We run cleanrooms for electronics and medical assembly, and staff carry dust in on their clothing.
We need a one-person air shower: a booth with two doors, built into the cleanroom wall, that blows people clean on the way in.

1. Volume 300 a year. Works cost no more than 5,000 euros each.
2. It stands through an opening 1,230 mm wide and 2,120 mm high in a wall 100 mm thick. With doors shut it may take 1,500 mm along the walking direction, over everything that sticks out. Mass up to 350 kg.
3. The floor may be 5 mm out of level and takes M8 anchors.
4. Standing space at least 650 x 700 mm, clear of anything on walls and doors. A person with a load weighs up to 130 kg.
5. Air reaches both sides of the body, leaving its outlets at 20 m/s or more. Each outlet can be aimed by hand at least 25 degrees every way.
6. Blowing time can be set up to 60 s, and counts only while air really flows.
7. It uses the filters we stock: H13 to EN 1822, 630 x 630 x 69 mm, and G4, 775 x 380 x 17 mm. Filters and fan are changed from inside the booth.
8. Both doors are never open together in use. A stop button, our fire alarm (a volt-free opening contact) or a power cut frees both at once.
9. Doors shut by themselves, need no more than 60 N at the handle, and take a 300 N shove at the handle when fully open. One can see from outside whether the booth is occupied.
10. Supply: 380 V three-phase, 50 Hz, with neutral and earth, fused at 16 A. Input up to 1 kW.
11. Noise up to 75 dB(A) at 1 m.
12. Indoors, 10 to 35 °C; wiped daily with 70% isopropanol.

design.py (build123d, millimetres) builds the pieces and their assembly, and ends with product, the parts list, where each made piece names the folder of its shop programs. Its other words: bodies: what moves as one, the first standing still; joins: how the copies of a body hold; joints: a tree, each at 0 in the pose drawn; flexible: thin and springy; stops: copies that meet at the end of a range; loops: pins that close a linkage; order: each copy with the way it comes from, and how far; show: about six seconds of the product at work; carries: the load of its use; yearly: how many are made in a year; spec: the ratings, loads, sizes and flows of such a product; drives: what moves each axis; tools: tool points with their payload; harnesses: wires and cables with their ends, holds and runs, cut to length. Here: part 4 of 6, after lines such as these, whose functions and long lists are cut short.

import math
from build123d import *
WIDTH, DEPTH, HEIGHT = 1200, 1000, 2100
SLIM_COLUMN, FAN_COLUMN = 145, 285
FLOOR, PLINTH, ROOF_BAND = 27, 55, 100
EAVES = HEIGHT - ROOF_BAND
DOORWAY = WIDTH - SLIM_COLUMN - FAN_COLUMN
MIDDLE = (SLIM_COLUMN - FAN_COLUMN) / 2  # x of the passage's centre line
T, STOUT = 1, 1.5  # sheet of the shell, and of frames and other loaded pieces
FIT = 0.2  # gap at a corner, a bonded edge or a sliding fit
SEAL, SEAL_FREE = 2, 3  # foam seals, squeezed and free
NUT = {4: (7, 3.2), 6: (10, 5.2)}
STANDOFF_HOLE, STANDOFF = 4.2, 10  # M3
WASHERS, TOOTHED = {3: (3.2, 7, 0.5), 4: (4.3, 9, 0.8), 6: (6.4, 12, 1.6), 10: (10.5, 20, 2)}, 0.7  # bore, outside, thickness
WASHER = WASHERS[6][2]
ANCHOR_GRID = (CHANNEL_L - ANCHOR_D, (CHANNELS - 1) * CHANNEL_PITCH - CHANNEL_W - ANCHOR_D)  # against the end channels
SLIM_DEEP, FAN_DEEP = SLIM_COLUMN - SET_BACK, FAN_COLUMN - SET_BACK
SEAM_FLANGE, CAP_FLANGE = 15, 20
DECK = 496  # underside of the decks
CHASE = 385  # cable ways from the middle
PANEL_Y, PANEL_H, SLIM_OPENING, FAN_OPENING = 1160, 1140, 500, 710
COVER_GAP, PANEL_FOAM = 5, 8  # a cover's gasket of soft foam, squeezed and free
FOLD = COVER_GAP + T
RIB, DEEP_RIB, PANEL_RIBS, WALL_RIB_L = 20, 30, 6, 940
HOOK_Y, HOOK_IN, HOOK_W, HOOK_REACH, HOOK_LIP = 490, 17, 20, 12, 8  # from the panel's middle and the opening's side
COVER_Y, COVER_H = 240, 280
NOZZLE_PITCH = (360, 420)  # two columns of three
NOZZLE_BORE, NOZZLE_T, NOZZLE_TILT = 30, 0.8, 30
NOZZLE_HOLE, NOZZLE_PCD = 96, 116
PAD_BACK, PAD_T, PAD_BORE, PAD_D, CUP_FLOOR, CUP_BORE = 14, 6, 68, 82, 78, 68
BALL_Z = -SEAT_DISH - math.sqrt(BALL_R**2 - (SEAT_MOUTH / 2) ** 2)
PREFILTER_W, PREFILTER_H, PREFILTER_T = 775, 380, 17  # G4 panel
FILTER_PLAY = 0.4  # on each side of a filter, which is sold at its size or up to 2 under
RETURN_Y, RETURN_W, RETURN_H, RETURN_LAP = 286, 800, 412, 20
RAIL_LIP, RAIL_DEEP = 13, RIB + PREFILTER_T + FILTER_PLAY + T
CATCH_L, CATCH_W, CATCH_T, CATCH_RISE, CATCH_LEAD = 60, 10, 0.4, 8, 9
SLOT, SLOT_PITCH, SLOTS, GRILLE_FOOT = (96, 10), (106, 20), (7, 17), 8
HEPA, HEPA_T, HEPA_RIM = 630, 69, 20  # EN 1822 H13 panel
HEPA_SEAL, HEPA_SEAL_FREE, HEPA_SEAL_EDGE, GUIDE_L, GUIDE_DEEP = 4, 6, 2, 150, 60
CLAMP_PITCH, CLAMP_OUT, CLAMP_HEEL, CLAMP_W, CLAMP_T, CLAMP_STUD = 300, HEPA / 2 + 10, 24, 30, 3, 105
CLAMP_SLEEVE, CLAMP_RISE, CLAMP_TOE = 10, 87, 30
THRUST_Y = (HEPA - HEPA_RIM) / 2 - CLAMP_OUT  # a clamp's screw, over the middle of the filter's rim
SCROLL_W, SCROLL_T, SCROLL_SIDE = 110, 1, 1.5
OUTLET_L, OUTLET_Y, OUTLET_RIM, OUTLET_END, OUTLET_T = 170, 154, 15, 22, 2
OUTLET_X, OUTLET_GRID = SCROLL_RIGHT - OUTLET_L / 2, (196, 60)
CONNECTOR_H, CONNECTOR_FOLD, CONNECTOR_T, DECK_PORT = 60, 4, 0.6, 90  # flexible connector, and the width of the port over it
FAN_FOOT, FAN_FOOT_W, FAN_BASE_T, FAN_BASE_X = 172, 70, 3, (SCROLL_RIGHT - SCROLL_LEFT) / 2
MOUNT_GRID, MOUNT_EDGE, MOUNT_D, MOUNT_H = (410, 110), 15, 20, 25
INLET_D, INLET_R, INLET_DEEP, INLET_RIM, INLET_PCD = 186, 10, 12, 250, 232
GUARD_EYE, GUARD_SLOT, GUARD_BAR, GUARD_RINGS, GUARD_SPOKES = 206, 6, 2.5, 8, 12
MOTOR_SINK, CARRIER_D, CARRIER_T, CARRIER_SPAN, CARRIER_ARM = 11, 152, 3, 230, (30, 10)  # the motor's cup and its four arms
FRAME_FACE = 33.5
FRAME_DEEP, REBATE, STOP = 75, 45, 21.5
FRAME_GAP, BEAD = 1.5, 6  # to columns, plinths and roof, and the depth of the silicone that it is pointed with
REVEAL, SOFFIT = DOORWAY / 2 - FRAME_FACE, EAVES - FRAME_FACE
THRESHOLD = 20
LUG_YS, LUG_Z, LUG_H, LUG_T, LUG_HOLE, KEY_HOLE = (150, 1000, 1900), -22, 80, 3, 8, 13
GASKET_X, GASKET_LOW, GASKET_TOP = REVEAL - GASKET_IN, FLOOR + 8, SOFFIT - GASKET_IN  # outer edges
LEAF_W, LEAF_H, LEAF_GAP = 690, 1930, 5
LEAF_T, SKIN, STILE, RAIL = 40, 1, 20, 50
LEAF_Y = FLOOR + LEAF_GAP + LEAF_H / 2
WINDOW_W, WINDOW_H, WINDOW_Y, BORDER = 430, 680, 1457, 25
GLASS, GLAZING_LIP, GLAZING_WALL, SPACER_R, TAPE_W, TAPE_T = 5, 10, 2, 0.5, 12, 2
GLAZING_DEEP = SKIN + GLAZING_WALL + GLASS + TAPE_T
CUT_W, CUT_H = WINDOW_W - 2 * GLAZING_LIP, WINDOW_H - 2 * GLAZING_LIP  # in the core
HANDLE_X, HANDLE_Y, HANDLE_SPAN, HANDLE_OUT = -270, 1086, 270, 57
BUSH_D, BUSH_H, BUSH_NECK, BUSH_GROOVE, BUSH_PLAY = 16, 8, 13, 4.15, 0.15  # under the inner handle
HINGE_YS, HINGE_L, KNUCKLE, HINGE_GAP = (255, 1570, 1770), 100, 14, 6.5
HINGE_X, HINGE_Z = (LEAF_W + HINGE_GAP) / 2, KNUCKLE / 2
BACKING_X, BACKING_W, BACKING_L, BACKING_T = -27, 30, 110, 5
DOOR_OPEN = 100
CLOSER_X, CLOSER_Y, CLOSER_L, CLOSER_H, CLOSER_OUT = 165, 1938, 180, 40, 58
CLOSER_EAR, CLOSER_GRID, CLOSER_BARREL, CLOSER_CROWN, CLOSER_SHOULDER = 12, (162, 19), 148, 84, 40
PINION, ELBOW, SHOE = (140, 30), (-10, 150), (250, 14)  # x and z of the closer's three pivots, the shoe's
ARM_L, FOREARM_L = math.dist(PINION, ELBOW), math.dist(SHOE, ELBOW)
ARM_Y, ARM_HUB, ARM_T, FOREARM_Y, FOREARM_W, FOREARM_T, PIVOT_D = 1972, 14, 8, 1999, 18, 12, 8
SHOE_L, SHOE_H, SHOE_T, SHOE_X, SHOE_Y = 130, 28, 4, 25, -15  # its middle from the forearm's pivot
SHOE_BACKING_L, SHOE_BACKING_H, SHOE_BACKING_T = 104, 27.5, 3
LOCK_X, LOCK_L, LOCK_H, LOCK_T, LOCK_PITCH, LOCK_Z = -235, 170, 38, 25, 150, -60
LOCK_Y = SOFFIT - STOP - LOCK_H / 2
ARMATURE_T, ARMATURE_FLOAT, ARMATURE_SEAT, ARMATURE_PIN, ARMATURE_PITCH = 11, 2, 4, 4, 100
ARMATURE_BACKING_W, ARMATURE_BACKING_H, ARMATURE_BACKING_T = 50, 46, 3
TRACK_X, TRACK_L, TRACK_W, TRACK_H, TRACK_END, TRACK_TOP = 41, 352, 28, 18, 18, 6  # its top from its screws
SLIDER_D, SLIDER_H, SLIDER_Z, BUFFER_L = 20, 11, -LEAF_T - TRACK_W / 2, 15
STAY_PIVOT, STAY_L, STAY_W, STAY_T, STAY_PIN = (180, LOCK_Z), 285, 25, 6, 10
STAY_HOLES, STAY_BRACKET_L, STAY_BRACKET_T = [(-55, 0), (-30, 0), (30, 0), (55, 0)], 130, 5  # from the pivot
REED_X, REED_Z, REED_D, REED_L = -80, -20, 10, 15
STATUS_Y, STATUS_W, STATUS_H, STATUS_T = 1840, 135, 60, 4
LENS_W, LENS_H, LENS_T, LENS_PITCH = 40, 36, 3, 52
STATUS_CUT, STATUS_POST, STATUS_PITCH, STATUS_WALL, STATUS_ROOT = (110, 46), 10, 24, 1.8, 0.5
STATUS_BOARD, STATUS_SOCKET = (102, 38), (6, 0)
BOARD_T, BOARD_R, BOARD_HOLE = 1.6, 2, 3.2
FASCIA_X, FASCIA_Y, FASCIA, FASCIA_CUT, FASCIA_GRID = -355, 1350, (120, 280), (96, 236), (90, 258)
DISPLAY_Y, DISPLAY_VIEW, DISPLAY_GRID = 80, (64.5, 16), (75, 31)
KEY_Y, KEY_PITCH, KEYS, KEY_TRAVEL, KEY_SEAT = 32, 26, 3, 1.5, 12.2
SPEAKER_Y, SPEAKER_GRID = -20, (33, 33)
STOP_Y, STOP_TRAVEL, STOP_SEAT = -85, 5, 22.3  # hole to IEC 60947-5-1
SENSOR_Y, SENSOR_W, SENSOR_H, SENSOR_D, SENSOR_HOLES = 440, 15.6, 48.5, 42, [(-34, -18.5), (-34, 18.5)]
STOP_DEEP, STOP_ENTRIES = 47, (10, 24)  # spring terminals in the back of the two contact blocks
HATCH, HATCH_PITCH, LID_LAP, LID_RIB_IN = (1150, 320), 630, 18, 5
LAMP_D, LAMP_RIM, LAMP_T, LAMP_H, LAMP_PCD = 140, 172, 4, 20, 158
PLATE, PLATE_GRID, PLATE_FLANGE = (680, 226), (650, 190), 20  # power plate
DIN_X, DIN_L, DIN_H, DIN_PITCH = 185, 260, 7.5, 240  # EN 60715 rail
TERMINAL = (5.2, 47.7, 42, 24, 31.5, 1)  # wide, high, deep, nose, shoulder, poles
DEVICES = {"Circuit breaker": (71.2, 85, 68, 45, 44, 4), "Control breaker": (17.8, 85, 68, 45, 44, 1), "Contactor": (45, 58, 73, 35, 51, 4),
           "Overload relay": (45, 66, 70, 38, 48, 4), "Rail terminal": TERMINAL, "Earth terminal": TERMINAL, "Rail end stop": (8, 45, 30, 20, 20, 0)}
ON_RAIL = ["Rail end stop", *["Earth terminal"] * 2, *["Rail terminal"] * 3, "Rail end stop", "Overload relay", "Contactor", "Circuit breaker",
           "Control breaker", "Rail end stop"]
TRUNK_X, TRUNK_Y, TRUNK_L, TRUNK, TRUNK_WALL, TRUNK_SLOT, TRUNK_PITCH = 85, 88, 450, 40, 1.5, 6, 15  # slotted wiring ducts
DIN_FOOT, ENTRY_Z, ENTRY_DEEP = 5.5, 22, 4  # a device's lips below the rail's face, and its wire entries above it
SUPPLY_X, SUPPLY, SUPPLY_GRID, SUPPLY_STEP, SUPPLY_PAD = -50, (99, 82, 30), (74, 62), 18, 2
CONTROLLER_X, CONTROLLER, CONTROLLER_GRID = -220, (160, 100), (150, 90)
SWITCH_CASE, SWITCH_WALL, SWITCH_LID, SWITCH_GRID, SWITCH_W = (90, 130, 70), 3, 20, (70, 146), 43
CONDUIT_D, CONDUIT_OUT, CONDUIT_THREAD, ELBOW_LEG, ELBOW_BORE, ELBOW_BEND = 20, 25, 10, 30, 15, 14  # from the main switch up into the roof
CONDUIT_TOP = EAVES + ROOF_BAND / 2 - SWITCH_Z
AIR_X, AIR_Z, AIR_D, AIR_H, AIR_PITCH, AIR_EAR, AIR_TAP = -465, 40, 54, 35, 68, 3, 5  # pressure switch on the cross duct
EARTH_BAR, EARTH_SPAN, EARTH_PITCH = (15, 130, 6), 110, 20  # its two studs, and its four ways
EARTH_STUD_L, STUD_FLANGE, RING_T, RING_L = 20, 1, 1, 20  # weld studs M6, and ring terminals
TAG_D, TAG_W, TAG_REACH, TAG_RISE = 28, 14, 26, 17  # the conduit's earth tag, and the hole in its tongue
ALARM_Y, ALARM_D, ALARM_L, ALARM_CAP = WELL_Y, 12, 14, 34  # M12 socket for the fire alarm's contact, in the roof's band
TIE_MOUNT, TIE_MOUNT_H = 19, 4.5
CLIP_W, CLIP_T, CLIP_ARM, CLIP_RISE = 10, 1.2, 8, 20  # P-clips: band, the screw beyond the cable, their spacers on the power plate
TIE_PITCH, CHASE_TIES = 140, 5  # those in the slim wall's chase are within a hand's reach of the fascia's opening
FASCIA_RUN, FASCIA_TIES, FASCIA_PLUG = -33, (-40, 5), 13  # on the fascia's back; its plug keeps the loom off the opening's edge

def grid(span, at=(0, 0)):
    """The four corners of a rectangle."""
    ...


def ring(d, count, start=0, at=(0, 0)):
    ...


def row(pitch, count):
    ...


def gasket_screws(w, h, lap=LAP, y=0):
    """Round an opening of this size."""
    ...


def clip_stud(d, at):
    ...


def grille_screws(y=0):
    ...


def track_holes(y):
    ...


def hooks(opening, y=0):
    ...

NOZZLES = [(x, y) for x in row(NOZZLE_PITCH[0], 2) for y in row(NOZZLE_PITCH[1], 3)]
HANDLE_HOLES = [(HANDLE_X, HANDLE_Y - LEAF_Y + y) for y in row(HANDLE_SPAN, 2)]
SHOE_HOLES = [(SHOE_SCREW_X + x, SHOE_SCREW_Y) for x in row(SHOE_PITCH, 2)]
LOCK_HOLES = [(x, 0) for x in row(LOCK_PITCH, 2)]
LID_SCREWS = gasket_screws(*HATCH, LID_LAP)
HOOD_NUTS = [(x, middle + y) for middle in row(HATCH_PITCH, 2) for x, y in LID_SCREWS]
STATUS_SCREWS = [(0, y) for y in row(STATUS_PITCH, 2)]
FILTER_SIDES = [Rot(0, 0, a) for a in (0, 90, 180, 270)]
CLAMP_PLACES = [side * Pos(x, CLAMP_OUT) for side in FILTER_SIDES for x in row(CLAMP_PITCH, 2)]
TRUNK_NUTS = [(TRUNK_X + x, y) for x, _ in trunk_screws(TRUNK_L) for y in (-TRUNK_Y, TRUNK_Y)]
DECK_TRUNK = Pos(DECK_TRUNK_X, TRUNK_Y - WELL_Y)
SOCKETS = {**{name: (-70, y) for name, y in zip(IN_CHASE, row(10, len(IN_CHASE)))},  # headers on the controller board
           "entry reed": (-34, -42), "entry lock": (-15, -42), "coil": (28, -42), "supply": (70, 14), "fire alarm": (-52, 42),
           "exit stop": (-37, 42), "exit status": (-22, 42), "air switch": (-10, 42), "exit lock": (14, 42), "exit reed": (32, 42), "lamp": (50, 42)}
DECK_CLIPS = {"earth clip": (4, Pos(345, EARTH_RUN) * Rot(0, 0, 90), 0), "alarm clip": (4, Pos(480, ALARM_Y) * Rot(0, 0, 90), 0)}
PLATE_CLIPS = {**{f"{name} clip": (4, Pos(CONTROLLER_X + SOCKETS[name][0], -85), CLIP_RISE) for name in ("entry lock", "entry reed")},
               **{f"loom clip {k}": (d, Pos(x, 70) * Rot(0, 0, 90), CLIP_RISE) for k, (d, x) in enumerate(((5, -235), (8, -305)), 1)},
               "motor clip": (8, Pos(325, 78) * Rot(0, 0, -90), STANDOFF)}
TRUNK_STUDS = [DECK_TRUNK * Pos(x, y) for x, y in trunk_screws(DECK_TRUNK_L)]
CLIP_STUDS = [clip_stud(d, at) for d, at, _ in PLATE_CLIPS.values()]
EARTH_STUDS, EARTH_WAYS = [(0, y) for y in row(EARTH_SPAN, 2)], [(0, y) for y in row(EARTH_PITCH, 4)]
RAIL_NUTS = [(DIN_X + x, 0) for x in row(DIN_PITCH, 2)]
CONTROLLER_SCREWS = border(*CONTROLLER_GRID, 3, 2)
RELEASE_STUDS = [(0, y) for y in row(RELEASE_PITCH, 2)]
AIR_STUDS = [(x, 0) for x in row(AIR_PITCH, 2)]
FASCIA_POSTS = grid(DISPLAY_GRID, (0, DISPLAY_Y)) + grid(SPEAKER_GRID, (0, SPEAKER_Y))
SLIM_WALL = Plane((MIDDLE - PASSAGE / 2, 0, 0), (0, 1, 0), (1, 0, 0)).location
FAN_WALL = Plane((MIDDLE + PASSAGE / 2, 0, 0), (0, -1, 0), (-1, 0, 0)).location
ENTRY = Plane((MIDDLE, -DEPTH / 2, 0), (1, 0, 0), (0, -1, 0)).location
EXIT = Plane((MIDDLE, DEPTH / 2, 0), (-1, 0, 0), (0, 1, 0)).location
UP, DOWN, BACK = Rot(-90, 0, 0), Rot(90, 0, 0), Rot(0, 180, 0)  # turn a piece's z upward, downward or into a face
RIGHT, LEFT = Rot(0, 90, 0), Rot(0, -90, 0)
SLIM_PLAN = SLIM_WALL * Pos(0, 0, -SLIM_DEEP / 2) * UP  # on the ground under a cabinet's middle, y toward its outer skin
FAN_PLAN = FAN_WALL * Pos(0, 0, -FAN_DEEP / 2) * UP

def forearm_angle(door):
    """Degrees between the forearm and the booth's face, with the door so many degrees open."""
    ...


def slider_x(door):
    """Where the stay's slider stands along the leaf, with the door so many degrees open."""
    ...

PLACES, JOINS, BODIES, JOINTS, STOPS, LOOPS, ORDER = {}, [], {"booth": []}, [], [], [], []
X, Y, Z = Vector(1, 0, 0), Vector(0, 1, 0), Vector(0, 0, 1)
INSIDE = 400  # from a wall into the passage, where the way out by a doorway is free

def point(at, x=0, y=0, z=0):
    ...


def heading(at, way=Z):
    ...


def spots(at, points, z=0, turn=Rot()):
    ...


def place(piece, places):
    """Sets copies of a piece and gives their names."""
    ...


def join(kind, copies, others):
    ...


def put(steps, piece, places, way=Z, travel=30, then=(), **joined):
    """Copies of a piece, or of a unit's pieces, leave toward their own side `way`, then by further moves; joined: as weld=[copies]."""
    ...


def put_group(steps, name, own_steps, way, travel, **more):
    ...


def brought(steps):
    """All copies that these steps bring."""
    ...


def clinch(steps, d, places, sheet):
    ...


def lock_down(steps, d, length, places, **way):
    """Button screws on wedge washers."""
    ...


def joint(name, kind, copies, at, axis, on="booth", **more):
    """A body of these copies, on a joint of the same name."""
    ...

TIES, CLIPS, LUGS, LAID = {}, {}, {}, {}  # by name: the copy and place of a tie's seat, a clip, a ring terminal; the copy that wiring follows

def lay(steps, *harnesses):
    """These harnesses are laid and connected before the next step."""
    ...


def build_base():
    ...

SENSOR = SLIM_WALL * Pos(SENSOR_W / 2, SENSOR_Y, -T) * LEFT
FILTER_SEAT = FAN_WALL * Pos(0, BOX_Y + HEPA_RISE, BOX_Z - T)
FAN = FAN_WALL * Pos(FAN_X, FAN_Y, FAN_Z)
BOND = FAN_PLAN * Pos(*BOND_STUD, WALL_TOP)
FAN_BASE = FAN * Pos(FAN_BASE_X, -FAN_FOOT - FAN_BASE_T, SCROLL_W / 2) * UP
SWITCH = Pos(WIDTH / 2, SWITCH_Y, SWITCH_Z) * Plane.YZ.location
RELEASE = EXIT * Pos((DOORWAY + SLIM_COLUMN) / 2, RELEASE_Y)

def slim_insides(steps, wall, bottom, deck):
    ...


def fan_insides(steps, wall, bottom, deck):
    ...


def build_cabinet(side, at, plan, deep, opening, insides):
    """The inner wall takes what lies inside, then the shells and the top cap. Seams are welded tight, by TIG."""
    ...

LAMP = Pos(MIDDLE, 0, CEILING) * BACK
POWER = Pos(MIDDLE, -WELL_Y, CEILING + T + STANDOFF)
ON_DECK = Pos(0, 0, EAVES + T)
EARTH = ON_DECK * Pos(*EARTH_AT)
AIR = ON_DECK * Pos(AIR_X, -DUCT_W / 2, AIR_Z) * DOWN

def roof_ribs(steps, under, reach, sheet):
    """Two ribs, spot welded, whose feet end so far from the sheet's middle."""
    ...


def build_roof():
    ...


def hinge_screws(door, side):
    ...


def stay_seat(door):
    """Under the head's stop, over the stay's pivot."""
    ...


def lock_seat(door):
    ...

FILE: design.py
def build_frame(name, door):
    steps, jambs, lugs, gaskets = [], [], [], []
    for piece, side in (("Hinge jamb", 1), ("Strike jamb", -1)):
        jambs += put(steps, piece, door * Pos(side * DOORWAY / 2, 0))
        lugs.append([door * Pos(side * (DOORWAY / 2 - FRAME_GAP), y, LUG_Z) * LEFT * Rot(90 - 90 * side, 0, 0) for y in LUG_YS])
        put(steps, "Frame lug", lugs[-1], -Z, weld=jambs[-1:])
    head = put(steps, "Frame head", door * Pos(0, EAVES), Y, 80, weld=jambs)
    put(steps, "Stay backing", stay_seat(door) * Pos(0, 0, STOUT), travel=60, glue=head)
    own, at = [], door * Pos(SHOE[0], FOREARM_Y, -STOUT)
    backing = put(own, "Shoe backing", at, weld=head)
    clinch(own, 5, spots(at, SHOE_HOLES, -SHOE_BACKING_T, BACK), backing)
    put_group(steps, f"{name} shoe backing", own, Z, 50)
    sill = put(steps, "Threshold", door * Pos(0, FLOOR + THRESHOLD / 2, -(REBATE + FRAME_DEEP) / 2), -Z, weld=jambs)
    put(steps, "Hinge backing", [door * Pos(REVEAL + STOUT + BACKING_T / 2, y, HINGE_Z) * LEFT for y in HINGE_YS], -Z, 50, glue=jambs[:1])
    put(steps, "Lock backing", lock_seat(door) * Pos(0, 0, STOUT), travel=60, glue=head)  # too thick to weld to the sheet; their screws carry the load
    put_group(ORDER, f"{name} frame", steps, heading(door), 100)
    for post, on_post, side in zip(jambs, lugs, (1, -1)):
        put(ORDER, "Frame shim", [at * Pos(0, 0, -FRAME_GAP) for at in on_post], X, 60)
        put(ORDER, "Washer M6", [at * Pos(0, 0, LUG_T) for at in on_post], travel=60)
        put(ORDER, "Button screw M6x12", [at * Pos(0, 0, LUG_T + WASHER) for at in on_post], travel=60)
        put(ORDER, "Frame plug", [at * Pos(0, 0, FRAME_FACE - FRAME_GAP) for at in on_post], snap=[post])
        at = door * Pos(side * GASKET_X, (GASKET_LOW + GASKET_TOP) / 2, -REBATE) * Rot(0, 0, 90 - 90 * side)
        gaskets += put(ORDER, "Jamb gasket", at, travel=60, glue=[post])
    for y, turn, seat in ((GASKET_LOW, -90, sill), (GASKET_TOP, 90, head)):
        put(ORDER, "Cross gasket", door * Pos(0, y, -REBATE) * Rot(0, 0, turn), travel=60, glue=seat + gaskets)
    beads = place("Frame sealant", [door * Pos(0, 0, -z) for z in (BEAD, FRAME_DEEP)])
    ORDER.append({"put": beads, "in_place": "poured"})
    join("glue", beads, jambs)
    return head


def fit_door_units(name, door, head):
    """Each has its leads pushed up through the frame's head and its grommet, plug first."""
    put(ORDER, "Reed contact", door * Pos(REED_X, SOFFIT, REED_Z) * DOWN, glue=head)
    lay(ORDER, f"{name} reed")
    magnet = put(ORDER, "Lock magnet", door * Pos(LOCK_X, LOCK_Y, -LEAF_T - ARMATURE_FLOAT - ARMATURE_T), -Y)
    put(ORDER, "Lock screw", spots(lock_seat(door), LOCK_HOLES, -LOCK_H, BACK), travel=60)
    lay(ORDER, f"{name} lock")
    if door is ENTRY:
        fit_clips("entry lock clip", "entry reed clip")
    return magnet


WINDOW_SIDES = [Rot(0, 0, a) * Pos(CUT_W / 2, 0) for a in (0, 180)]
WINDOW_ENDS = [Rot(0, 0, a) * Pos(CUT_H / 2, 0) for a in (90, 270)]


def edge_skin(steps, face, skin):
    """The strips are pushed over the edge of a skin's opening, bedded in silicone."""
    for piece, places in (("Long glazing strip", WINDOW_SIDES), ("Short glazing strip", WINDOW_ENDS)):
        for at in places:
            put(steps, piece, face * at, -X, glue=skin)


def lay_pane(steps, name, face, way):
    own, at = [], face * Pos(0, 0, TAPE_T - GLAZING_DEEP)
    tape = put(own, "Glazing tape", at, -Z, glue=put(own, "Window pane", at))
    put_group(steps, name, own, way, 50)
    return tape


def build_leaf(name, door):
    """Laid up in the outer skin and bonded in a press; the panes are shut in between the skins."""
    steps, leaf, edge = [], door * Pos(0, LEAF_Y), Pos(0, 0, -LEAF_T / 2)
    outer, inner, inward = door * Pos(0, WINDOW_Y), door * Pos(0, WINDOW_Y, -LEAF_T) * BACK, heading(door, -Z)
    skin = put(steps, "Outer skin", leaf)
    edge_skin(steps, outer, skin)
    own = []
    inside = put(own, "Hinge stile", leaf * Pos(LEAF_W / 2 - SKIN, 0) * edge * LEFT)
    put(own, "Hinge backing", [door * Pos(LEAF_W / 2 - SKIN - T - BACKING_T / 2, y, HINGE_Z) * LEFT for y in HINGE_YS], glue=inside)
    put_group(steps, f"{name} hinge stile", own, inward, 50)
    own = []
    rail = put(own, "Top rail", leaf * Pos(0, LEAF_H / 2 - SKIN) * edge * DOWN)
    clinch(own, 5, spots(door, grid(CLOSER_GRID, (CLOSER_X, CLOSER_Y)), -SKIN - T, BACK), rail)
    for k, at in enumerate(spots(door, [(LOCK_X, LOCK_Y), *track_holes(LOCK_Y)], SKIN + T - LEAF_T), 1):
        nutted = []
        backing = put(nutted, "Armature backing", at, weld=rail)
        clinch(nutted, 6, at * Pos(0, 0, ARMATURE_BACKING_T), backing)
        put_group(own, f"{name} rail backing {k}", nutted, -Z, 60)
    put_group(steps, f"{name} top rail", own, inward, 50)
    inside = inside + rail + put(steps, "Strike stile", leaf * Pos(SKIN - LEAF_W / 2, 0) * edge * RIGHT, X, 50)
    inside += put(steps, "Bottom rail", leaf * Pos(0, SKIN - LEAF_H / 2) * edge * UP, Y, 50)
    core = put(steps, "Door core", leaf * Pos(0, 0, SKIN - LEAF_T), -Z, 50)
    join("glue", inside + core, skin)
    put(steps, "Handle spacer", spots(leaf, HANDLE_HOLES, SKIN - LEAF_T), -Z, 50, glue=skin)
    tape = lay_pane(steps, f"{name} outer pane", outer, inward)
    spacers = put(steps, "Long window spacer", [outer * edge * at for at in WINDOW_SIDES], -Z, 50, glue=core)
    spacers = spacers + put(steps, "Short window spacer", [outer * edge * at for at in WINDOW_ENDS], -Z, 50, glue=core)
    join("glue", tape + lay_pane(steps, f"{name} inner pane", inner, inward), spacers)
    own = []
    back = put(own, "Inner skin", leaf * Pos(0, 0, -LEAF_T), glue=inside + core)
    edge_skin(own, inner, back)
    put_group(steps, f"{name} inner skin", own, inward, 50)
    return steps, back


def fit_handles(steps, name, door):
    ends = [(0, y) for y in row(HANDLE_SPAN, 2)]
    outer = door * Pos(HANDLE_X, HANDLE_Y)
    inner = outer * Pos(0, 0, -LEAF_T) * BACK
    for side, at in (("Outer", outer), ("Inner", inner)):
        own = []
        put(own, f"{side} handle post", spots(at, ends), -Z, weld=put(own, "Pull handle", at))
        put_group(steps, f"{name} {side.lower()} handle", own, heading(at), 30)
        if at is outer:
            put(steps, "Handle bush", spots(inner, ends))
            put(steps, "Handle bolt", spots(inner, ends, BUSH_H), travel=70)
    put(steps, "Set screw", [at * Pos(BUSH_NECK / 2 + 6, 0, BUSH_H / 2) * RIGHT for at in spots(inner, ends)])


def hang_door(name, door, magnet):
    steps, skin = build_leaf(name, door)
    fit_handles(steps, name, door)
    hinges = [door * Pos(HINGE_X, y, HINGE_Z) for y in HINGE_YS]
    put(steps, "Hinge door leaf", hinges, X)
    put(steps, "Hinge screw", hinge_screws(door, -1))
    put(steps, "Reed magnet", door * Pos(REED_X, LEAF_Y + LEAF_H / 2, REED_Z) * UP, glue=skin)
    keeper = door * Pos(LOCK_X, LOCK_Y, -LEAF_T - ARMATURE_FLOAT) * BACK
    put(steps, "Armature washer", keeper * Pos(0, 0, -ARMATURE_FLOAT / 2))
    armature = put(steps, "Lock armature", keeper)
    put(steps, "Armature screw", keeper * Pos(0, 0, ARMATURE_SEAT))  # leaves the armature free to rock; its thread locker is left out
    closer, shoe = door * Pos(CLOSER_X, CLOSER_Y), door * Pos(SHOE[0], FOREARM_Y, SHOE[1]) * UP
    arm = door * Pos(PINION[0], ARM_Y, PINION[1]) * UP * Rot(0, 0, math.degrees(math.atan2(PINION[1] - ELBOW[1], ELBOW[0] - PINION[0])))
    put(steps, "Closer body", closer)
    pinion = place("Closer pinion", arm)
    steps[-1]["put"] += pinion
    put(steps, "Button screw M5x20", spots(closer, grid(CLOSER_GRID), CLOSER_EAR))
    bracket = stay_seat(door) * Pos(0, 0, -STAY_BRACKET_T)
    stay = bracket * Pos(0, 0, -FIT / 2) * Rot(0, 0, math.degrees(math.atan2(STAY_PIVOT[1] - SLIDER_Z, slider_x(0) - STAY_PIVOT[0])))
    buffer = put(steps, ("Stay track", "Stay buffer"), door * Pos(TRACK_X, LOCK_Y, SLIDER_Z), -Z)[1:]
    on_frame = place("Stay arm", stay) + place("Stay bracket", bracket)
    steps[-1]["put"] = steps[-1]["put"] + on_frame
    lock_down(steps, 6, 40, spots(door, track_holes(LOCK_Y), -LEAF_T - TRACK_W, BACK), travel=60)

    put(ORDER, "Hinge frame leaf", hinges, -X)
    put(ORDER, "Hinge screw", hinge_screws(door, 1))
    put_group(ORDER, f"{name} leaf", steps, heading(door), 200, turn={"at": point(hinges[1]), "axis": list(Z), "angle": 90})  # hung open
    put(ORDER, "Hinge pin", [at * Pos(0, HINGE_L / 2) * UP for at in hinges], Z, HINGE_L - 4, [Vector(heading(door)) * 100])
    put(ORDER, "Stay screw", spots(bracket, STAY_HOLES, 0, BACK), then=[Vector(heading(door, Z * INSIDE))])
    ORDER[-1]["aside"] = {copy: heading(door, Z * LEAF_W) for copy in brought(steps) if copy != on_frame[1]}
    forearm = shoe * Rot(0, 0, -forearm_angle(0))
    links = place("Closer arm", arm) + place("Closer forearm", forearm) + place("Closer shoe", shoe)
    ORDER.append({"put": links, "from": list(Z), "travel": 150})
    put(ORDER, "Button screw M5x12", spots(door * Pos(SHOE[0], FOREARM_Y), SHOE_HOLES, SHOE_T))
    fixing = put(ORDER, "Washer M6", arm * Pos(0, 0, ARM_HUB)) + put(ORDER, "Button screw M6x10", arm * Pos(0, 0, ARM_HUB + WASHER))

    leaf = f"{name} door"
    joint(leaf, "hinge", [copy for copy in brought(steps) if copy not in pinion + on_frame], hinges[1], Y, range=[0, DOOR_OPEN], holds_by="hand")
    joint(f"{name} closer arm", "hinge", pinion + links[:1] + fixing, arm, Z, on=leaf)
    joint(f"{name} closer forearm", "hinge", links[1:2], arm * Pos(ARM_L, 0, FOREARM_Y - ARM_Y), Z, on=f"{name} closer arm")
    LOOPS.append({"between": [f"{name} closer forearm", "booth"], "at": point(shoe), "axis": list(Z)})
    joint(f"{name} stay", "hinge", on_frame[:1], stay, Z)
    LOOPS.append({"between": [leaf, f"{name} stay"], "type": "slot", "at": point(stay, STAY_L, 0, -STAY_T - SLIDER_H / 2), "axis": list(Z),
                  "along": heading(door, X)})
    STOPS.extend([{"joint": leaf, "at": 0, "between": armature + magnet}, {"joint": leaf, "at": DOOR_OPEN, "between": buffer + on_frame[:1]}])


def fit_clips(*names):
    """Each is opened round what has been laid, and then screwed shut."""
    for name in names:
        d, at, rise = {**DECK_CLIPS, **PLATE_CLIPS}[name]
        at = (ON_DECK if name in DECK_CLIPS else POWER * Pos(0, 0, STOUT)) * at * Pos(0, 0, rise)
        if rise:
            put(ORDER, "Clip spacer" if rise == CLIP_RISE else "Plate spacer", clip_stud(d, at) * Pos(0, 0, -rise), travel=60)
        CLIPS[name] = put(ORDER, f"Cable clip {d} mm", at)[0], at * Pos(0, 0, d / 2 + CLIP_T)
        nut_down(ORDER, [clip_stud(d, at) * Pos(0, 0, 2 * CLIP_T)])


def nut_down(steps, studs):
    put(steps, "Washer M4", studs, travel=60)
    put(steps, "Nut M4", [at * Pos(0, 0, WASHERS[4][2]) for at in studs], travel=60)


def build_blower():
    """It is lifted in over its mounts; the flexible connector then slides in sideways between its outlet and the deck."""
    steps, outlet, guard = [], FAN * Pos(OUTLET_X, OUTLET_Y + OUTLET_T, SCROLL_W / 2) * UP, FAN * Pos(0, 0, SCROLL_W + SCROLL_SIDE)
    motor = put(steps, ("Fan motor stator", "Fan motor rotor"), FAN * Pos(0, 0, -MOTOR_SINK))
    wheel = place("Blower wheel", FAN)
    steps[-1]["put"] = place("Blower scroll", FAN) + motor + wheel
    put(steps, "Inlet guard", guard)
    lock_down(steps, 4, 10, spots(guard, ring(INLET_PCD, 4, 45), GUARD_BAR))

    out = [-X * INSIDE]
    put(ORDER, ("Mount stud", "Mount rubber", "Mount cap"), spots(FAN_BASE, grid(MOUNT_GRID), -MOUNT_H), then=out)
    ORDER.extend([{"group": "blower", "steps": steps}, {"put": ["@blower"], "path": [list(Z * 10), list(out[0])]}])
    lock_down(ORDER, 6, 10, spots(FAN_BASE, grid(MOUNT_GRID), FAN_BASE_T), then=out)
    flanges = [outlet, outlet * Pos(0, 0, CONNECTOR_H) * BACK]
    put(ORDER, "Connector sleeve", outlet, -Y, SEAM_FLANGE, [Y * (OUTLET_L + 3 * OUTLET_END), -Z * 10, *out])
    ORDER[-1]["put"] += place("Connector flange", flanges)
    for flange in flanges:
        lock_down(ORDER, 5, 10, spots(flange, grid(OUTLET_GRID), OUTLET_T), travel=20, then=out)
    joint("blower wheel", "hinge", motor[1:] + wheel, FAN * Pos(0, 0, SCROLL_W / 2), Z)


def fit_with_nut(piece, at, way, nut_way):
    put(ORDER, piece, at, then=way)
    put(ORDER, "Gland nut", at * Pos(0, 0, -T) * BACK, then=nut_way)


def fit_lug(steps, name, at, fastener):
    """One ring terminal under a toothed washer and a nut or screw of its own."""
    LUGS[name] = put(steps, "Earth lug", at)[0], at * Pos(RING_L, 0, 2.5)
    for piece, z in (("Toothed washer", RING_T), (fastener, RING_T + TOOTHED)):
        put(steps, piece, at * Pos(0, 0, z))


def fit_earthing():
    """The studs are welded to the sheet, and each has a base nut, so that no tightening loads a weld."""
    seat, thick = STUD_FLANGE + NUT[6][1], EARTH_BAR[2]
    put(ORDER, "Nut M6", [at * Pos(0, 0, STUD_FLANGE) for at in PLACES["Earth stud"]])
    put(ORDER, "Earth bar", EARTH * Pos(0, 0, seat))
    put(ORDER, "Toothed washer", spots(EARTH, EARTH_STUDS, seat + thick))
    put(ORDER, "Nut M6", spots(EARTH, EARTH_STUDS, seat + thick + TOOTHED))
    for name, turn, at in zip(("cabinet", "rail", "conduit", "mains"), (180, 180, 0, 0), spots(EARTH, EARTH_WAYS, seat + thick)):
        fit_lug(ORDER, name, at * Rot(0, 0, turn), "Button screw M6x10")
    fit_lug(ORDER, "cabinet stud", BOND * Pos(0, 0, seat) * Rot(0, 0, 90), "Nut M6")


MOTOR_SOCKETS = [FAN_PLAN * Pos(CHASE, 0, z) * BACK for z in (DECK, EAVES)]  # blower and roof come off with their plugs drawn
ALARM = Pos(WIDTH / 2, ALARM_Y, EAVES + ROOF_BAND / 2) * RIGHT
POWER_SUPPLY = POWER * Pos(SUPPLY_X, 0, STOUT)
BOARD = POWER * Pos(CONTROLLER_X, 0, STANDOFF)


def fit_main_switch():
    """Inlet, conduit and elbow are screwed on at the bench; the whole goes onto its studs and into the roof's band."""
    steps, entry = [], SWITCH * Pos(0, 0, CONDUIT_OUT)
    put(steps, ("Main switch case", "Main switch body"), SWITCH)
    put(steps, "Mains inlet", entry * Pos(0, -SWITCH_CASE[1] / 2) * DOWN)
    lay(steps, "inlet tails")
    put(steps, "Conduit", entry * Pos(0, SWITCH_CASE[1] / 2 - CONDUIT_THREAD) * UP)
    put(steps, "Conduit elbow", SWITCH * Pos(0, CONDUIT_TOP), Y)
    put_group(ORDER, "main switch", steps, X, 30)
    nut_down(ORDER, spots(SWITCH, grid(SWITCH_GRID), SWITCH_WALL))
    steps, in_band = [], SWITCH * Pos(0, CONDUIT_TOP, -T) * BACK
    tongue = in_band * Pos(TAG_REACH, 0, TAG_RISE) * RIGHT * Rot(0, 0, -90)
    put(steps, "Earth tag", in_band)
    fit_lug(steps, "conduit tag", tongue, "Button screw M6x10")
    put(steps, "Nut M6", tongue * Pos(0, 0, -T) * BACK)
    put_group(ORDER, "earth tag", steps, -X, 30)
    put(ORDER, "Conduit locknut", in_band * Pos(0, 0, T), then=[Z * ROOF_BAND])


def close_main_switch():
    front = SWITCH * Pos(0, 0, SWITCH_CASE[2])
    put(ORDER, "Main switch cover", SWITCH)
    plate, knob = place("Main switch plate", front), place("Main switch knob", front)
    ORDER[-1]["put"] += plate + knob
    joint("main switch", "hinge", knob, front, -Z, range=[0, 90], holds_by=["Main switch body-1", *knob])

def build_power_plate():
    steps = []
    plate = put(steps, "Power plate", POWER)
    clinch(steps, 4, spots(POWER, RAIL_NUTS + TRUNK_NUTS, 0, BACK), plate)
    put(steps, "Standoff M3", spots(BOARD, CONTROLLER_SCREWS, -STANDOFF), -Z, press=plate)
    put(steps, "Clip stud", [POWER * at for at in CLIP_STUDS], -Z, 40, press=plate)
    rail = put(steps, "Device rail", POWER * Pos(DIN_X, 0, STOUT))
    put(steps, "Button screw M4x8", spots(POWER, RAIL_NUTS, STOUT + 1))
    x = DIN_X - sum(DEVICES[piece][0] for piece in ON_RAIL) / 2
    for piece in ON_RAIL:
        wide, *_, poles = DEVICES[piece]
        unit = (piece, f"{piece} bar") if DEVICES[piece] is TERMINAL else piece
        put(steps, unit, POWER * Pos(x + wide / 2, 0, STOUT + DIN_H - DIN_FOOT), X, DIN_L, clamp=[] if poles else rail)
        x += wide
    put(steps, "Power supply", POWER_SUPPLY)
    put(steps, "Washer M3", spots(POWER_SUPPLY, grid(SUPPLY_GRID), -STOUT, BACK))  # screws may reach 2 into the supply's case
    put(steps, "Button screw M3x4", spots(POWER_SUPPLY, grid(SUPPLY_GRID), -STOUT - WASHERS[3][2], BACK))
    put(steps, "Controller board", BOARD)
    put(steps, "Button screw M3x6", spots(BOARD, CONTROLLER_SCREWS, BOARD_T))
    put(steps, "Wiring duct", spots(POWER, [(TRUNK_X, -TRUNK_Y), (TRUNK_X, TRUNK_Y)], STOUT))
    put(steps, "Button screw M4x8", spots(POWER, TRUNK_NUTS, STOUT + TRUNK_WALL), travel=60)
    lay(steps, "panel")
    put(ORDER, "Plate spacer", spots(POWER, grid(PLATE_GRID), -STANDOFF), travel=150)
    put_group(ORDER, "power plate", steps, Z, 150)
    nut_down(ORDER, spots(POWER, grid(PLATE_GRID), STOUT))


def connect_mains():
    """Earth, motor and mains are wired and tested while the ducts and the main switch are open."""
    put(ORDER, "Deck wiring duct", ON_DECK * DECK_TRUNK, travel=120)
    nut_down(ORDER, [ON_DECK * at * Pos(0, 0, TRUNK_WALL) for at in TRUNK_STUDS])
    fit_earthing()
    lay(ORDER, "earth")
    fit_clips("earth clip")
    by_return, by_panel = [Y * 50, -X * INSIDE], [Y * 100, -X * INSIDE]
    for at, way, nut_way in zip(MOTOR_SOCKETS, ([-Z * 20, *by_return], [-Z * 300, *by_panel]), ([Z * 100, *by_panel], [Z * ROOF_BAND])):
        fit_with_nut("Motor socket", at, way, nut_way)
        put(ORDER, "Motor plug", at, then=way)
    lay(ORDER, "motor lead", "motor riser", "motor feed", "mains")
    fit_clips("motor clip")
    close_main_switch()
    for piece in ("Wiring duct", "Deck wiring duct"):
        for k, at in enumerate(PLACES[piece], 1):
            put(ORDER, f"{piece} cover", at, travel=120, snap=[f"{piece}-{k}"])


def connect_roof():
    """The looms go in right after the air switch, so that each later unit is plugged in as it is fitted."""
    put(ORDER, "Air switch", AIR, travel=12, then=[-Y * 20, Z * ROOF_BAND])
    for piece, z in (("Washer M4", AIR_EAR), ("Nut M4", AIR_EAR + WASHERS[4][2])):
        put(ORDER, piece, spots(AIR, AIR_STUDS, z), travel=60, then=[Z * ROOF_BAND])
    lay(ORDER, "front loom", "rear loom")
    fit_clips("loom clip 1", "loom clip 2")
    fit_with_nut(("Alarm socket", "Alarm bridge"), ALARM, (), [Z * ROOF_BAND])
    lay(ORDER, "fire alarm")
    fit_clips("alarm clip")
    put(ORDER, ("Lamp housing", "Lamp diffuser"), LAMP, travel=INSIDE)
    put(ORDER, "Button screw M4x8", spots(LAMP, ring(LAMP_PCD, 3, 90), LAMP_T), travel=INSIDE)
    lay(ORDER, "lamp")


CONTROLS = SLIM_WALL * Pos(FASCIA_X, FASCIA_Y, STOUT)  # on the fascia's front
STATUS = {"entry": ENTRY * Pos(-(DOORWAY + SLIM_COLUMN) / 2, STATUS_Y), "exit": EXIT * Pos((DOORWAY + SLIM_COLUMN) / 2, STATUS_Y)}


def fit_key(steps, name, at):
    key = put(steps, ("Key body", "Key button"), at)
    put(steps, "Key nut", at * Pos(0, 0, -STOUT) * BACK)
    joint(name, "slide", key[1:], at, -Z, range=[0, KEY_TRAVEL])


def fit_stop(steps, name, at):
    stop = put(steps, ("Stop button body", "Stop button head"), at)
    put(steps, "Stop button nut", at * Pos(0, 0, -STOUT) * BACK)
    put(steps, "Stop button contacts", at, -Z)
    joint(name, "slide", stop[1:], at, -Z, range=[0, STOP_TRAVEL], holds_by=stop)


def build_controls():
    steps = []
    fascia = put(steps, "Control fascia", CONTROLS * Pos(0, 0, -STOUT))
    put(steps, "Standoff M3", spots(CONTROLS, FASCIA_POSTS, 0, BACK), -Z, press=fascia)
    for k, at in enumerate(spots(CONTROLS, [(x, KEY_Y) for x in row(KEY_PITCH, KEYS)]), 1):
        fit_key(steps, f"key {k}", at)
    fit_stop(steps, "emergency stop", CONTROLS * Pos(0, STOP_Y))
    put(steps, "Display window", CONTROLS * Pos(0, DISPLAY_Y, -STOUT) * BACK, glue=fascia)
    put(steps, "Display", CONTROLS * Pos(0, DISPLAY_Y, -STANDOFF), -Z)
    put(steps, "Speaker", CONTROLS * Pos(0, SPEAKER_Y, -STANDOFF), -Z)
    put(steps, "Button screw M3x6", spots(CONTROLS, FASCIA_POSTS, -STANDOFF - BOARD_T, BACK))
    for k, at in enumerate(spots(CONTROLS, [(FASCIA_RUN, y) for y in FASCIA_TIES], -STOUT, BACK * Rot(0, 0, 90)), 1):
        TIES[f"fascia tie {k}"] = put(steps, "Tie mount", at, glue=fascia)[0], at * Pos(0, 0, TIE_MOUNT_H)
    lay(steps, "fascia")
    put_group(ORDER, "control fascia", steps, heading(CONTROLS), INSIDE)
    put(ORDER, "Button screw M5x10", spots(CONTROLS, grid(FASCIA_GRID)), travel=INSIDE)
    through_opening = [Z * (COVER_Y - SENSOR_Y), X * INSIDE]
    put(ORDER, "Presence sensor", SENSOR, -X, 10, through_opening)
    put(ORDER, "Button screw M4x20", spots(SENSOR, SENSOR_HOLES, SENSOR_W), then=through_opening)
    for (name, at), column in zip(STATUS.items(), ("Slim front shell-1", "Slim rear shell-1")):
        steps = []
        bezel = put(steps, "Status bezel", at, snap=[column])
        for lens, x in zip(("Red lens", "Green lens"), row(LENS_PITCH, 2)):
            put(steps, lens, at * Pos(x, 0, STATUS_T - LENS_T), glue=bezel)
        put(steps, "Status board", at * Pos(0, 0, -STATUS_POST - BOARD_T), -Z)
        put(steps, "Tapping screw", spots(at, STATUS_SCREWS, -STATUS_POST - BOARD_T, BACK))
        put_group(ORDER, f"{name} status unit", steps, heading(at), 30)
    steps = []
    put(steps, "Release plate", RELEASE)
    fit_stop(steps, "exit stop", RELEASE * Pos(0, 0, STOUT))
    put_group(ORDER, "release plate", steps, heading(RELEASE), 30)
    put(ORDER, "Washer M4", spots(RELEASE, RELEASE_STUDS, STOUT))
    put(ORDER, "Dome nut M4", spots(RELEASE, RELEASE_STUDS, STOUT + WASHERS[4][2]))


def fit_clamp(name, at):
    """Its screw is given two turns past touching, a third of the gasket whatever the filter's depth, and locked; it has 9 more to take up."""
    steps, screw = [], at * Pos(0, THRUST_Y)
    clamp = put(steps, "Filter clamp", at * Pos(0, 0, CLAMP_RISE))
    clinch(steps, 6, screw * Pos(0, 0, CLAMP_RISE) * BACK, clamp)
    put(steps, ("Thrust screw", "Thrust pad"), screw * Pos(0, 0, HEPA_SEAL + HEPA_T), -Z)
    put(steps, "Nut M6", screw * Pos(0, 0, CLAMP_RISE + CLAMP_T))
    put_group(ORDER, name, steps, heading(at), INSIDE)


def fit_filters():
    put(ORDER, ("HEPA filter frame", "HEPA filter media"), FILTER_SEAT * Pos(0, 0, HEPA_SEAL), travel=INSIDE)
    ORDER[-1]["put"] += place("HEPA filter gasket", FILTER_SEAT * Pos(0, 0, HEPA_SEAL / 2))
    put(ORDER, "Clamp sleeve", [FILTER_SEAT * at for at in CLAMP_PLACES], travel=INSIDE)
    for k, at in enumerate(CLAMP_PLACES, 1):
        fit_clamp(f"filter clamp {k}", FILTER_SEAT * at)
    for piece, z in (("Washer M6", CLAMP_RISE + CLAMP_T), ("Lock nut M6", CLAMP_RISE + CLAMP_T + WASHER)):
        put(ORDER, piece, [FILTER_SEAT * at * Pos(0, 0, z) for at in CLAMP_PLACES], travel=INSIDE)
    steps, at = [], FAN_WALL * Pos(0, RETURN_Y)
    grille = put(steps, "Return grille", at)
    ribs = [at * Pos(x, 0) * Rot(0, 0, math.copysign(90, x)) * Pos(0, -GRILLE_FOOT / 2) for x in row(SLOT_PITCH[0], SLOTS[0] + 1)]
    put(steps, "Grille rib", ribs, -Z, weld=grille)  # spot welds
    for side in FILTER_SIDES[::2]:  # the two catches look opposite ways
        edge = at * side * Pos(0, PREFILTER_H / 2 + FILTER_PLAY)
        rail = put(steps, "Filter rail", edge, -Z, weld=grille)
        put(steps, "Filter catch", edge * Pos(PREFILTER_W / 2 + FILTER_PLAY, CATCH_W / 2 - RAIL_LIP, -RAIL_DEEP), -Z, weld=rail)
    put(steps, ("Prefilter frame", "Prefilter fleece"), at * Pos(0, -FILTER_PLAY, -RIB - PREFILTER_T / 2), X, 850)
    put_group(ORDER, "return grille", steps, heading(at), INSIDE)
    put(ORDER, "Button screw M5x10", spots(at, grille_screws(), T), travel=INSIDE)


def fit_cover(name, steps, gasket, face, w, h, unhook=()):
    """The steps begin with the cover; its gasket is bonded to it. unhook: its first moves when it is taken off."""
    screws = gasket_screws(w, h)
    put(steps, gasket, face * Pos(0, 0, -T - PANEL_FOAM), -Z, 80, glue=steps[0]["put"])
    put(steps, "Cover spacer", spots(face, screws, -FOLD), -Z)
    ORDER.extend([{"group": name, "steps": steps}, {"put": [f"@{name}"], "path": [heading(face, move) for move in (*unhook, Z * INSIDE)]}])
    put(ORDER, "Button screw M5x10", spots(face, screws), travel=INSIDE)


def build_nozzle_panel(side, wall, opening):
    steps, face = [], wall * Pos(0, PANEL_Y, FOLD)
    panel = put(steps, f"{side} nozzle panel", face)
    ribs = [(0, y - RIB / 2) for y in row(NOZZLE_PITCH[1] / 2, PANEL_RIBS)]
    put(steps, f"{side} panel rib", spots(face, ribs, -T), -Z, weld=panel)  # spot welds
    put(steps, "Panel hook", spots(face, hooks(opening, STOUT), -T), -Z, weld=panel)
    for at in spots(face, NOZZLES):
        own, centre, studs = [], at * Pos(0, 0, BALL_Z), ring(NOZZLE_PCD, 3, 90)
        seat = put(own, "Nozzle seat", at)
        name = f"nozzle {len(PLACES['Nozzle seat'])}"
        put(own, "Nozzle stud", spots(at, studs, 0, BACK), weld=seat)
        put_group(steps, f"{name} seat", own, heading(at), 30)
        ball = put(steps, "Nozzle ball", centre, -Z, 60)
        pad = put(steps, "Nozzle pad", centre * Pos(0, 0, -PAD_BACK), -Z)
        put(steps, "Nozzle cup", at * Pos(0, 0, -T), -Z, 70)
        put(steps, "Nut M4", spots(at, studs, -T - NOZZLE_T, BACK), travel=70)
        joint(name, "ball", ball, centre, Z, range=[-NOZZLE_TILT, NOZZLE_TILT], holds_by=pad + ball)
    fit_cover(f"{side.lower()} nozzle panel", steps, f"{side} panel gasket", face, opening, PANEL_H, [Z * (PANEL_FOAM - COVER_GAP), Y * HOOK_LIP])


def lay_ramps():
    """On site, when the booth is levelled and anchored; silicone bonds them to the floor pan's ends."""
    for door in (ENTRY, EXIT):
        put(ORDER, "Ramp", door, travel=100, glue=["Floor pan-1"])


def close_up():
    steps, face = [], SLIM_WALL * Pos(0, COVER_Y, FOLD)
    put(steps, "Access cover", face)
    fit_cover("access cover", steps, "Access cover gasket", face, SLIM_OPENING, COVER_H)
    for x in row(ANCHOR_GRID[0], 2):
        put(ORDER, "Anchor plug", [Pos(MIDDLE + x, y, FLOOR) for y in row(ANCHOR_GRID[1], 2)], travel=60, then=[-X * x], snap=["Floor pan-1"])
    for end, y in zip(("front", "rear"), row(HATCH_PITCH, 2)):
        steps, lid = [], Pos(0, y, HEIGHT + SEAL)
        sheet = put(steps, "Roof lid", lid)
        roof_ribs(steps, lid, HATCH[1] / 2 - LID_RIB_IN, sheet)
        put(steps, "Lid gasket", lid * Pos(0, 0, -SEAL_FREE), -Z, glue=sheet)
        put(steps, "Lid spacer", spots(lid, LID_SCREWS, -SEAL), -Z)
        put_group(ORDER, f"{end} lid", steps, Z, 50)
    put(ORDER, "Button screw M4x8", spots(Pos(), HOOD_NUTS, HEIGHT + SEAL + T))


build_base()
build_cabinet("Slim", SLIM_WALL, SLIM_PLAN, SLIM_DEEP, SLIM_OPENING, slim_insides)
build_cabinet("Fan", FAN_WALL, FAN_PLAN, FAN_DEEP, FAN_OPENING, fan_insides)
build_roof()
entry_head, exit_head = build_frame("entry", ENTRY), build_frame("exit", EXIT)
build_blower()
fit_main_switch()
build_power_plate()
connect_mains()
connect_roof()
entry_lock, exit_lock = fit_door_units("entry", ENTRY, entry_head), fit_door_units("exit", EXIT, exit_head)
build_controls()
fit_filters()
build_nozzle_panel("Fan", FAN_WALL, FAN_OPENING)
build_nozzle_panel("Slim", SLIM_WALL, SLIM_OPENING)
close_up()
hang_door("entry", ENTRY, entry_lock)
hang_door("exit", EXIT, exit_lock)
lay_ramps()


# Wiring. Ends and holds have names of their own; a harness takes those that its runs name.

HARNESSES, ENDS, HOLDS, SPOTS = [], {}, {}, {}
LIVES = {"L1": "brown", "L2": "black", "L3": "grey", "N": "light blue"}
EARTH_WIRE, CONTROL_WIRE, MOTOR_CABLE = "2.5 mm2 green-yellow", "0.75 mm2 600 V", ("4x1.5 PUR cable", 8)
MAINS_AMPS, MOTOR_AMPS, SUPPLY_AMPS, BOARD_AMPS, COIL_AMPS = 2, 1.7, 0.3, 1.3, 0.15
LOCK_AMPS, LAMP_AMPS, STATUS_AMPS, SENSOR_AMPS, DISPLAY_AMPS, VOICE_AMPS, INPUT_AMPS = 0.17, 0.46, 0.04, 0.04, 0.03, 0.35, 0.005
FRONT, REAR = -1, 1
DUCTS = {FRONT: "Wiring duct-1", REAR: "Wiring duct-2"}
LANES, LEVEL, FLOOR_LEVEL = (13, 20, 28), 4, -5.5  # in a duct: from the wall that faces the devices, between layers, the motor cable's layer
POLE_SLOTS = {"Earth terminal": (0, 1), "Rail terminal": (1, 2, 2), "Overload relay": (3, 4, 5, 6), "Contactor": (6, 7, 8, 9),
              "Circuit breaker": (10, 11, 12, 13), "Control breaker": (14,)}  # the duct's slot for each pole, counted from x = 0
ENTRY_LEVEL = POWER.position.Z + STOUT + DIN_H + ENTRY_Z
ARCH, BREAKOUT = EAVES + 24, EAVES - 60  # heights at which thin leads turn over plugs and grommets, and the looms branch in the chases
LOOP_W, LOOP_H = 50, 100  # slack behind what is taken out of the slim wall
LYING = RIGHT * Rot(0, 0, 180)  # a ring or fork that lies flat, with its wire toward +x
REFS = {name: f"J{k}" for k, name in enumerate(("supply", "programmer", "coil", "entry lock", "exit lock", "lamp", "entry status", "entry reed",
                                                "exit status", "exit reed", "air switch", "sensor", "fire alarm", "exit stop", "emergency stop",
                                                "key 1", "key 2", "key 3", "display", "speaker"), 1)}
# What the motor's plugs and each header carry, from pin 1 on: net, colour, amps
CIRCUITS = {
    "motor": [("U", "brown", MOTOR_AMPS), ("V", "black", MOTOR_AMPS), ("W", "grey", MOTOR_AMPS), ("PE", "green-yellow", 0)],
    "supply": [("GND", "white", BOARD_AMPS), ("INLET", "dark blue", BOARD_AMPS)],
    "coil": [("COIL_FEED", "dark blue", COIL_AMPS), ("COIL_OUT", "white", COIL_AMPS)],
    **{f"key {k}": [("GND", "black", INPUT_AMPS), (f"KEY_{k}", colour, INPUT_AMPS)] for k, colour in enumerate(("white", "grey", "violet"), 1)},
    **{f"{door} lock": [("LOCK_FEED", "red", LOCK_AMPS), (f"{door.upper()}_LOCK_OUT", "black", LOCK_AMPS)] for door in STATUS},
    **{f"{door} reed": [("+24V", "red", INPUT_AMPS), (f"{door.upper()}_REED", "white", INPUT_AMPS)] for door in STATUS},
    **{f"{door} status": [(f"{door.upper()}_RED_OUT>RED_0", "brown", STATUS_AMPS / 2), ("+24V", "red", STATUS_AMPS),
                          (f"{door.upper()}_GREEN_OUT>GREEN_0", "grey", STATUS_AMPS / 2)] for door in STATUS},
    "emergency stop": [("LOCK_FEED", "pink", 2 * LOCK_AMPS), ("LOCK_LINK", "pink", 2 * LOCK_AMPS),
                       ("COIL_LINK", "blue", COIL_AMPS), ("COIL_FEED", "blue", COIL_AMPS)],
    "exit stop": [("LOCK_LINK", "pink", 2 * LOCK_AMPS), ("NO_ALARM", "pink", 2 * LOCK_AMPS),
                  ("NO_ALARM", "blue", COIL_AMPS), ("COIL_LINK", "blue", COIL_AMPS)],
    "fire alarm": [("+24V", "brown", 2 * LOCK_AMPS + COIL_AMPS), ("NO_ALARM", "white", 2 * LOCK_AMPS + COIL_AMPS)],
    "lamp": [("+24V", "red", LAMP_AMPS), ("LAMP_OUT", "black", LAMP_AMPS)],
    "air switch": [("+24V", "red", INPUT_AMPS), ("AIR_SWITCH", "white", INPUT_AMPS)],
    "speaker": [("SPEAKER_A", "brown", VOICE_AMPS), ("SPEAKER_B", "white", VOICE_AMPS)],
    "display": [("GND", "white", DISPLAY_AMPS), ("+5V", "brown", DISPLAY_AMPS), ("SDA", "green", INPUT_AMPS), ("SCL", "yellow", INPUT_AMPS)],
    "sensor": [("+24V", "brown", SENSOR_AMPS), ("SENSOR", "black", INPUT_AMPS), ("GND", "blue", SENSOR_AMPS)],
}
FASCIA_PINS = {"emergency stop": 1, "speaker": 5, "key 1": 7, "key 2": 9, "key 3": 11, "display": 13}  # each circuit's first pin in the fascia's plug
MARKED = "a printed sleeve behind the plug bears the name that the board prints beside its header"


def end(name, on, by, at, **more):
    """Wires leave toward the place's z, and pins are counted along its x."""
    SPOTS[name] = at.position, Vector(heading(at))
    ENDS[name] = {"on": on, "by": by, "at": point(at), "out": heading(at), "row": heading(at, X), **more}
    return name


def board_end(name, board, ref, at, **more):
    SPOTS[name] = at.position, Vector(heading(at))
    ENDS[name] = {"board": board, "ref": ref, **more}
    return name


def header(name):
    return board_end(name, "Controller board-1", REFS[name], BOARD * Pos(*SOCKETS[name], BOARD_T), keyed=MARKED)


def status_unit(k, door):
    return board_end(f"{door} status unit", f"Status board-{k}", "J1", STATUS[door] * Pos(*STATUS_SOCKET, -STATUS_POST - BOARD_T) * BACK)


def stop_contacts(k, name):
    """Pins 1 and 2 are one contact block, 3 and 4 the other."""
    at = PLACES["Stop button contacts"][k - 1] * Pos(0, 0, -STOP_DEEP) * BACK
    pins = {str(pin): point(at, x, y) for pin, (x, y) in enumerate(grid(STOP_ENTRIES), 1)}
    return end(f"{name} contacts", f"Stop button contacts-{k}", "spring", at, pins=pins)


def lug(name, on):
    copy, at = LUGS[name]
    return end(f"{name} lug", on, "ring M6", at * LYING, drawn=copy)


def inline(name, loom, on, by, at):
    """A plug pair between a loom, which leaves toward the place's z, and the harness of this name."""
    first, second = f"{name} socket", f"{name} plug"
    return (end(first, on, by, at, mates=f"{name.capitalize()}.{second}"),
            end(second, on, by, at * Rot(180, 0, 0), mates=f"{loom.capitalize()}.{first}"))


def hold(name, at, along, **how):
    """Without a tie or a clip it is a loose breakout."""
    SPOTS[name] = Vector(at), Vector(along)
    HOLDS[name] = {**how, "at": list(at), "along": list(along)}
    return name


def tie(name, d=4):
    """Round a bundle of this diameter."""
    copy, seat = TIES[name]
    return hold(name, point(seat, z=d / 2), heading(seat, X), tie=copy)


def ties(name, *diameters):
    return [tie(f"{name} tie {k}", d) for k, d in enumerate(diameters, 1)]


def clip(name):
    copy, at = CLIPS[name]
    return hold(name, point(at), heading(at, Y), by=copy, after=copy)


def ahead(name, reach=0):
    """So far out of an end, or along a hold."""
    at, way = SPOTS[name]
    return at + way * reach


def above(name, z=ARCH):
    return ahead(name).X, ahead(name).Y, z


def in_line(holds, pitch=TIE_PITCH):
    """From hold to hold, straight but not taut."""
    return [step for name in holds for step in (pitch + 1, name)][1:]


def bight(name, reach):
    """The corners of a service loop that hangs so far behind an end, and that end."""
    return [ahead(name, reach + LOOP_W) - Z * LOOP_H, ahead(name, reach) - Z * LOOP_H, ahead(name, reach), name]


def run(*way, duct=None, **how):
    """Ends and holds by name, each followed by the free length to the next and by corners: points, or dicts of the coordinates that change."""
    via = []
    for step in way:
        if isinstance(step, str):
            at = ahead(step)
        elif not isinstance(step, int):
            at = [step.get(axis, v) for axis, v in zip("xyz", at)] if isinstance(step, dict) else step
            step = [round(v, 2) for v in at]
        via.append(step)
    return {"via": via, **({"in": duct} if duct else {}), **how}


def dressed(first, second, **how):
    """Bent by hand, and as long as its way. Each end or hold is given with the corners that lead away from it."""
    return run(*first, *second[::-1], dressed=True, **how)


def pigtails(held, lengths):
    """From each header in an arch to the hold that gathers its loom."""
    return [run(header(name), length, held) for name, length in lengths.items()]


def wire(net, first, second, kind, amps=0):
    return [net, *[name if "." in name else f"{name}.1" for name in (first, second)], kind, amps]


def leads(circuit, first, second, pins=(1, 1)):
    """A circuit's wires, from these pins of its two ends on."""
    return [wire(net, f"{first}.{pins[0] + k}", f"{second}.{pins[1] + k}", f"AWG22 {colour}", amps)
            for k, (net, colour, amps) in enumerate(CIRCUITS[circuit])]


def cable(kind, d, circuit, first, second, pins=(1, 2, 3, 4)):
    """A circuit in one jacket; pins: those of its second end."""
    cores = [[net, str(k), str(pin), colour, amps] for k, (pin, (net, colour, amps)) in enumerate(zip(pins, CIRCUITS[circuit]), 1)]
    return {"kind": kind, "d": d, "from": first, "to": second, "cores": cores}


def harness(name, runs, wires=(), cables=()):
    named = [step for way in runs for step in way["via"] if isinstance(step, str)]
    ends, holds = ({step: known[step] for step in named if step in known} for known in (ENDS, HOLDS))
    HARNESSES.append({"name": name.capitalize(), "after": LAID[name], "ends": ends, "holds": holds, "runs": runs, "wires": list(wires),
                      "cables": list(cables)})
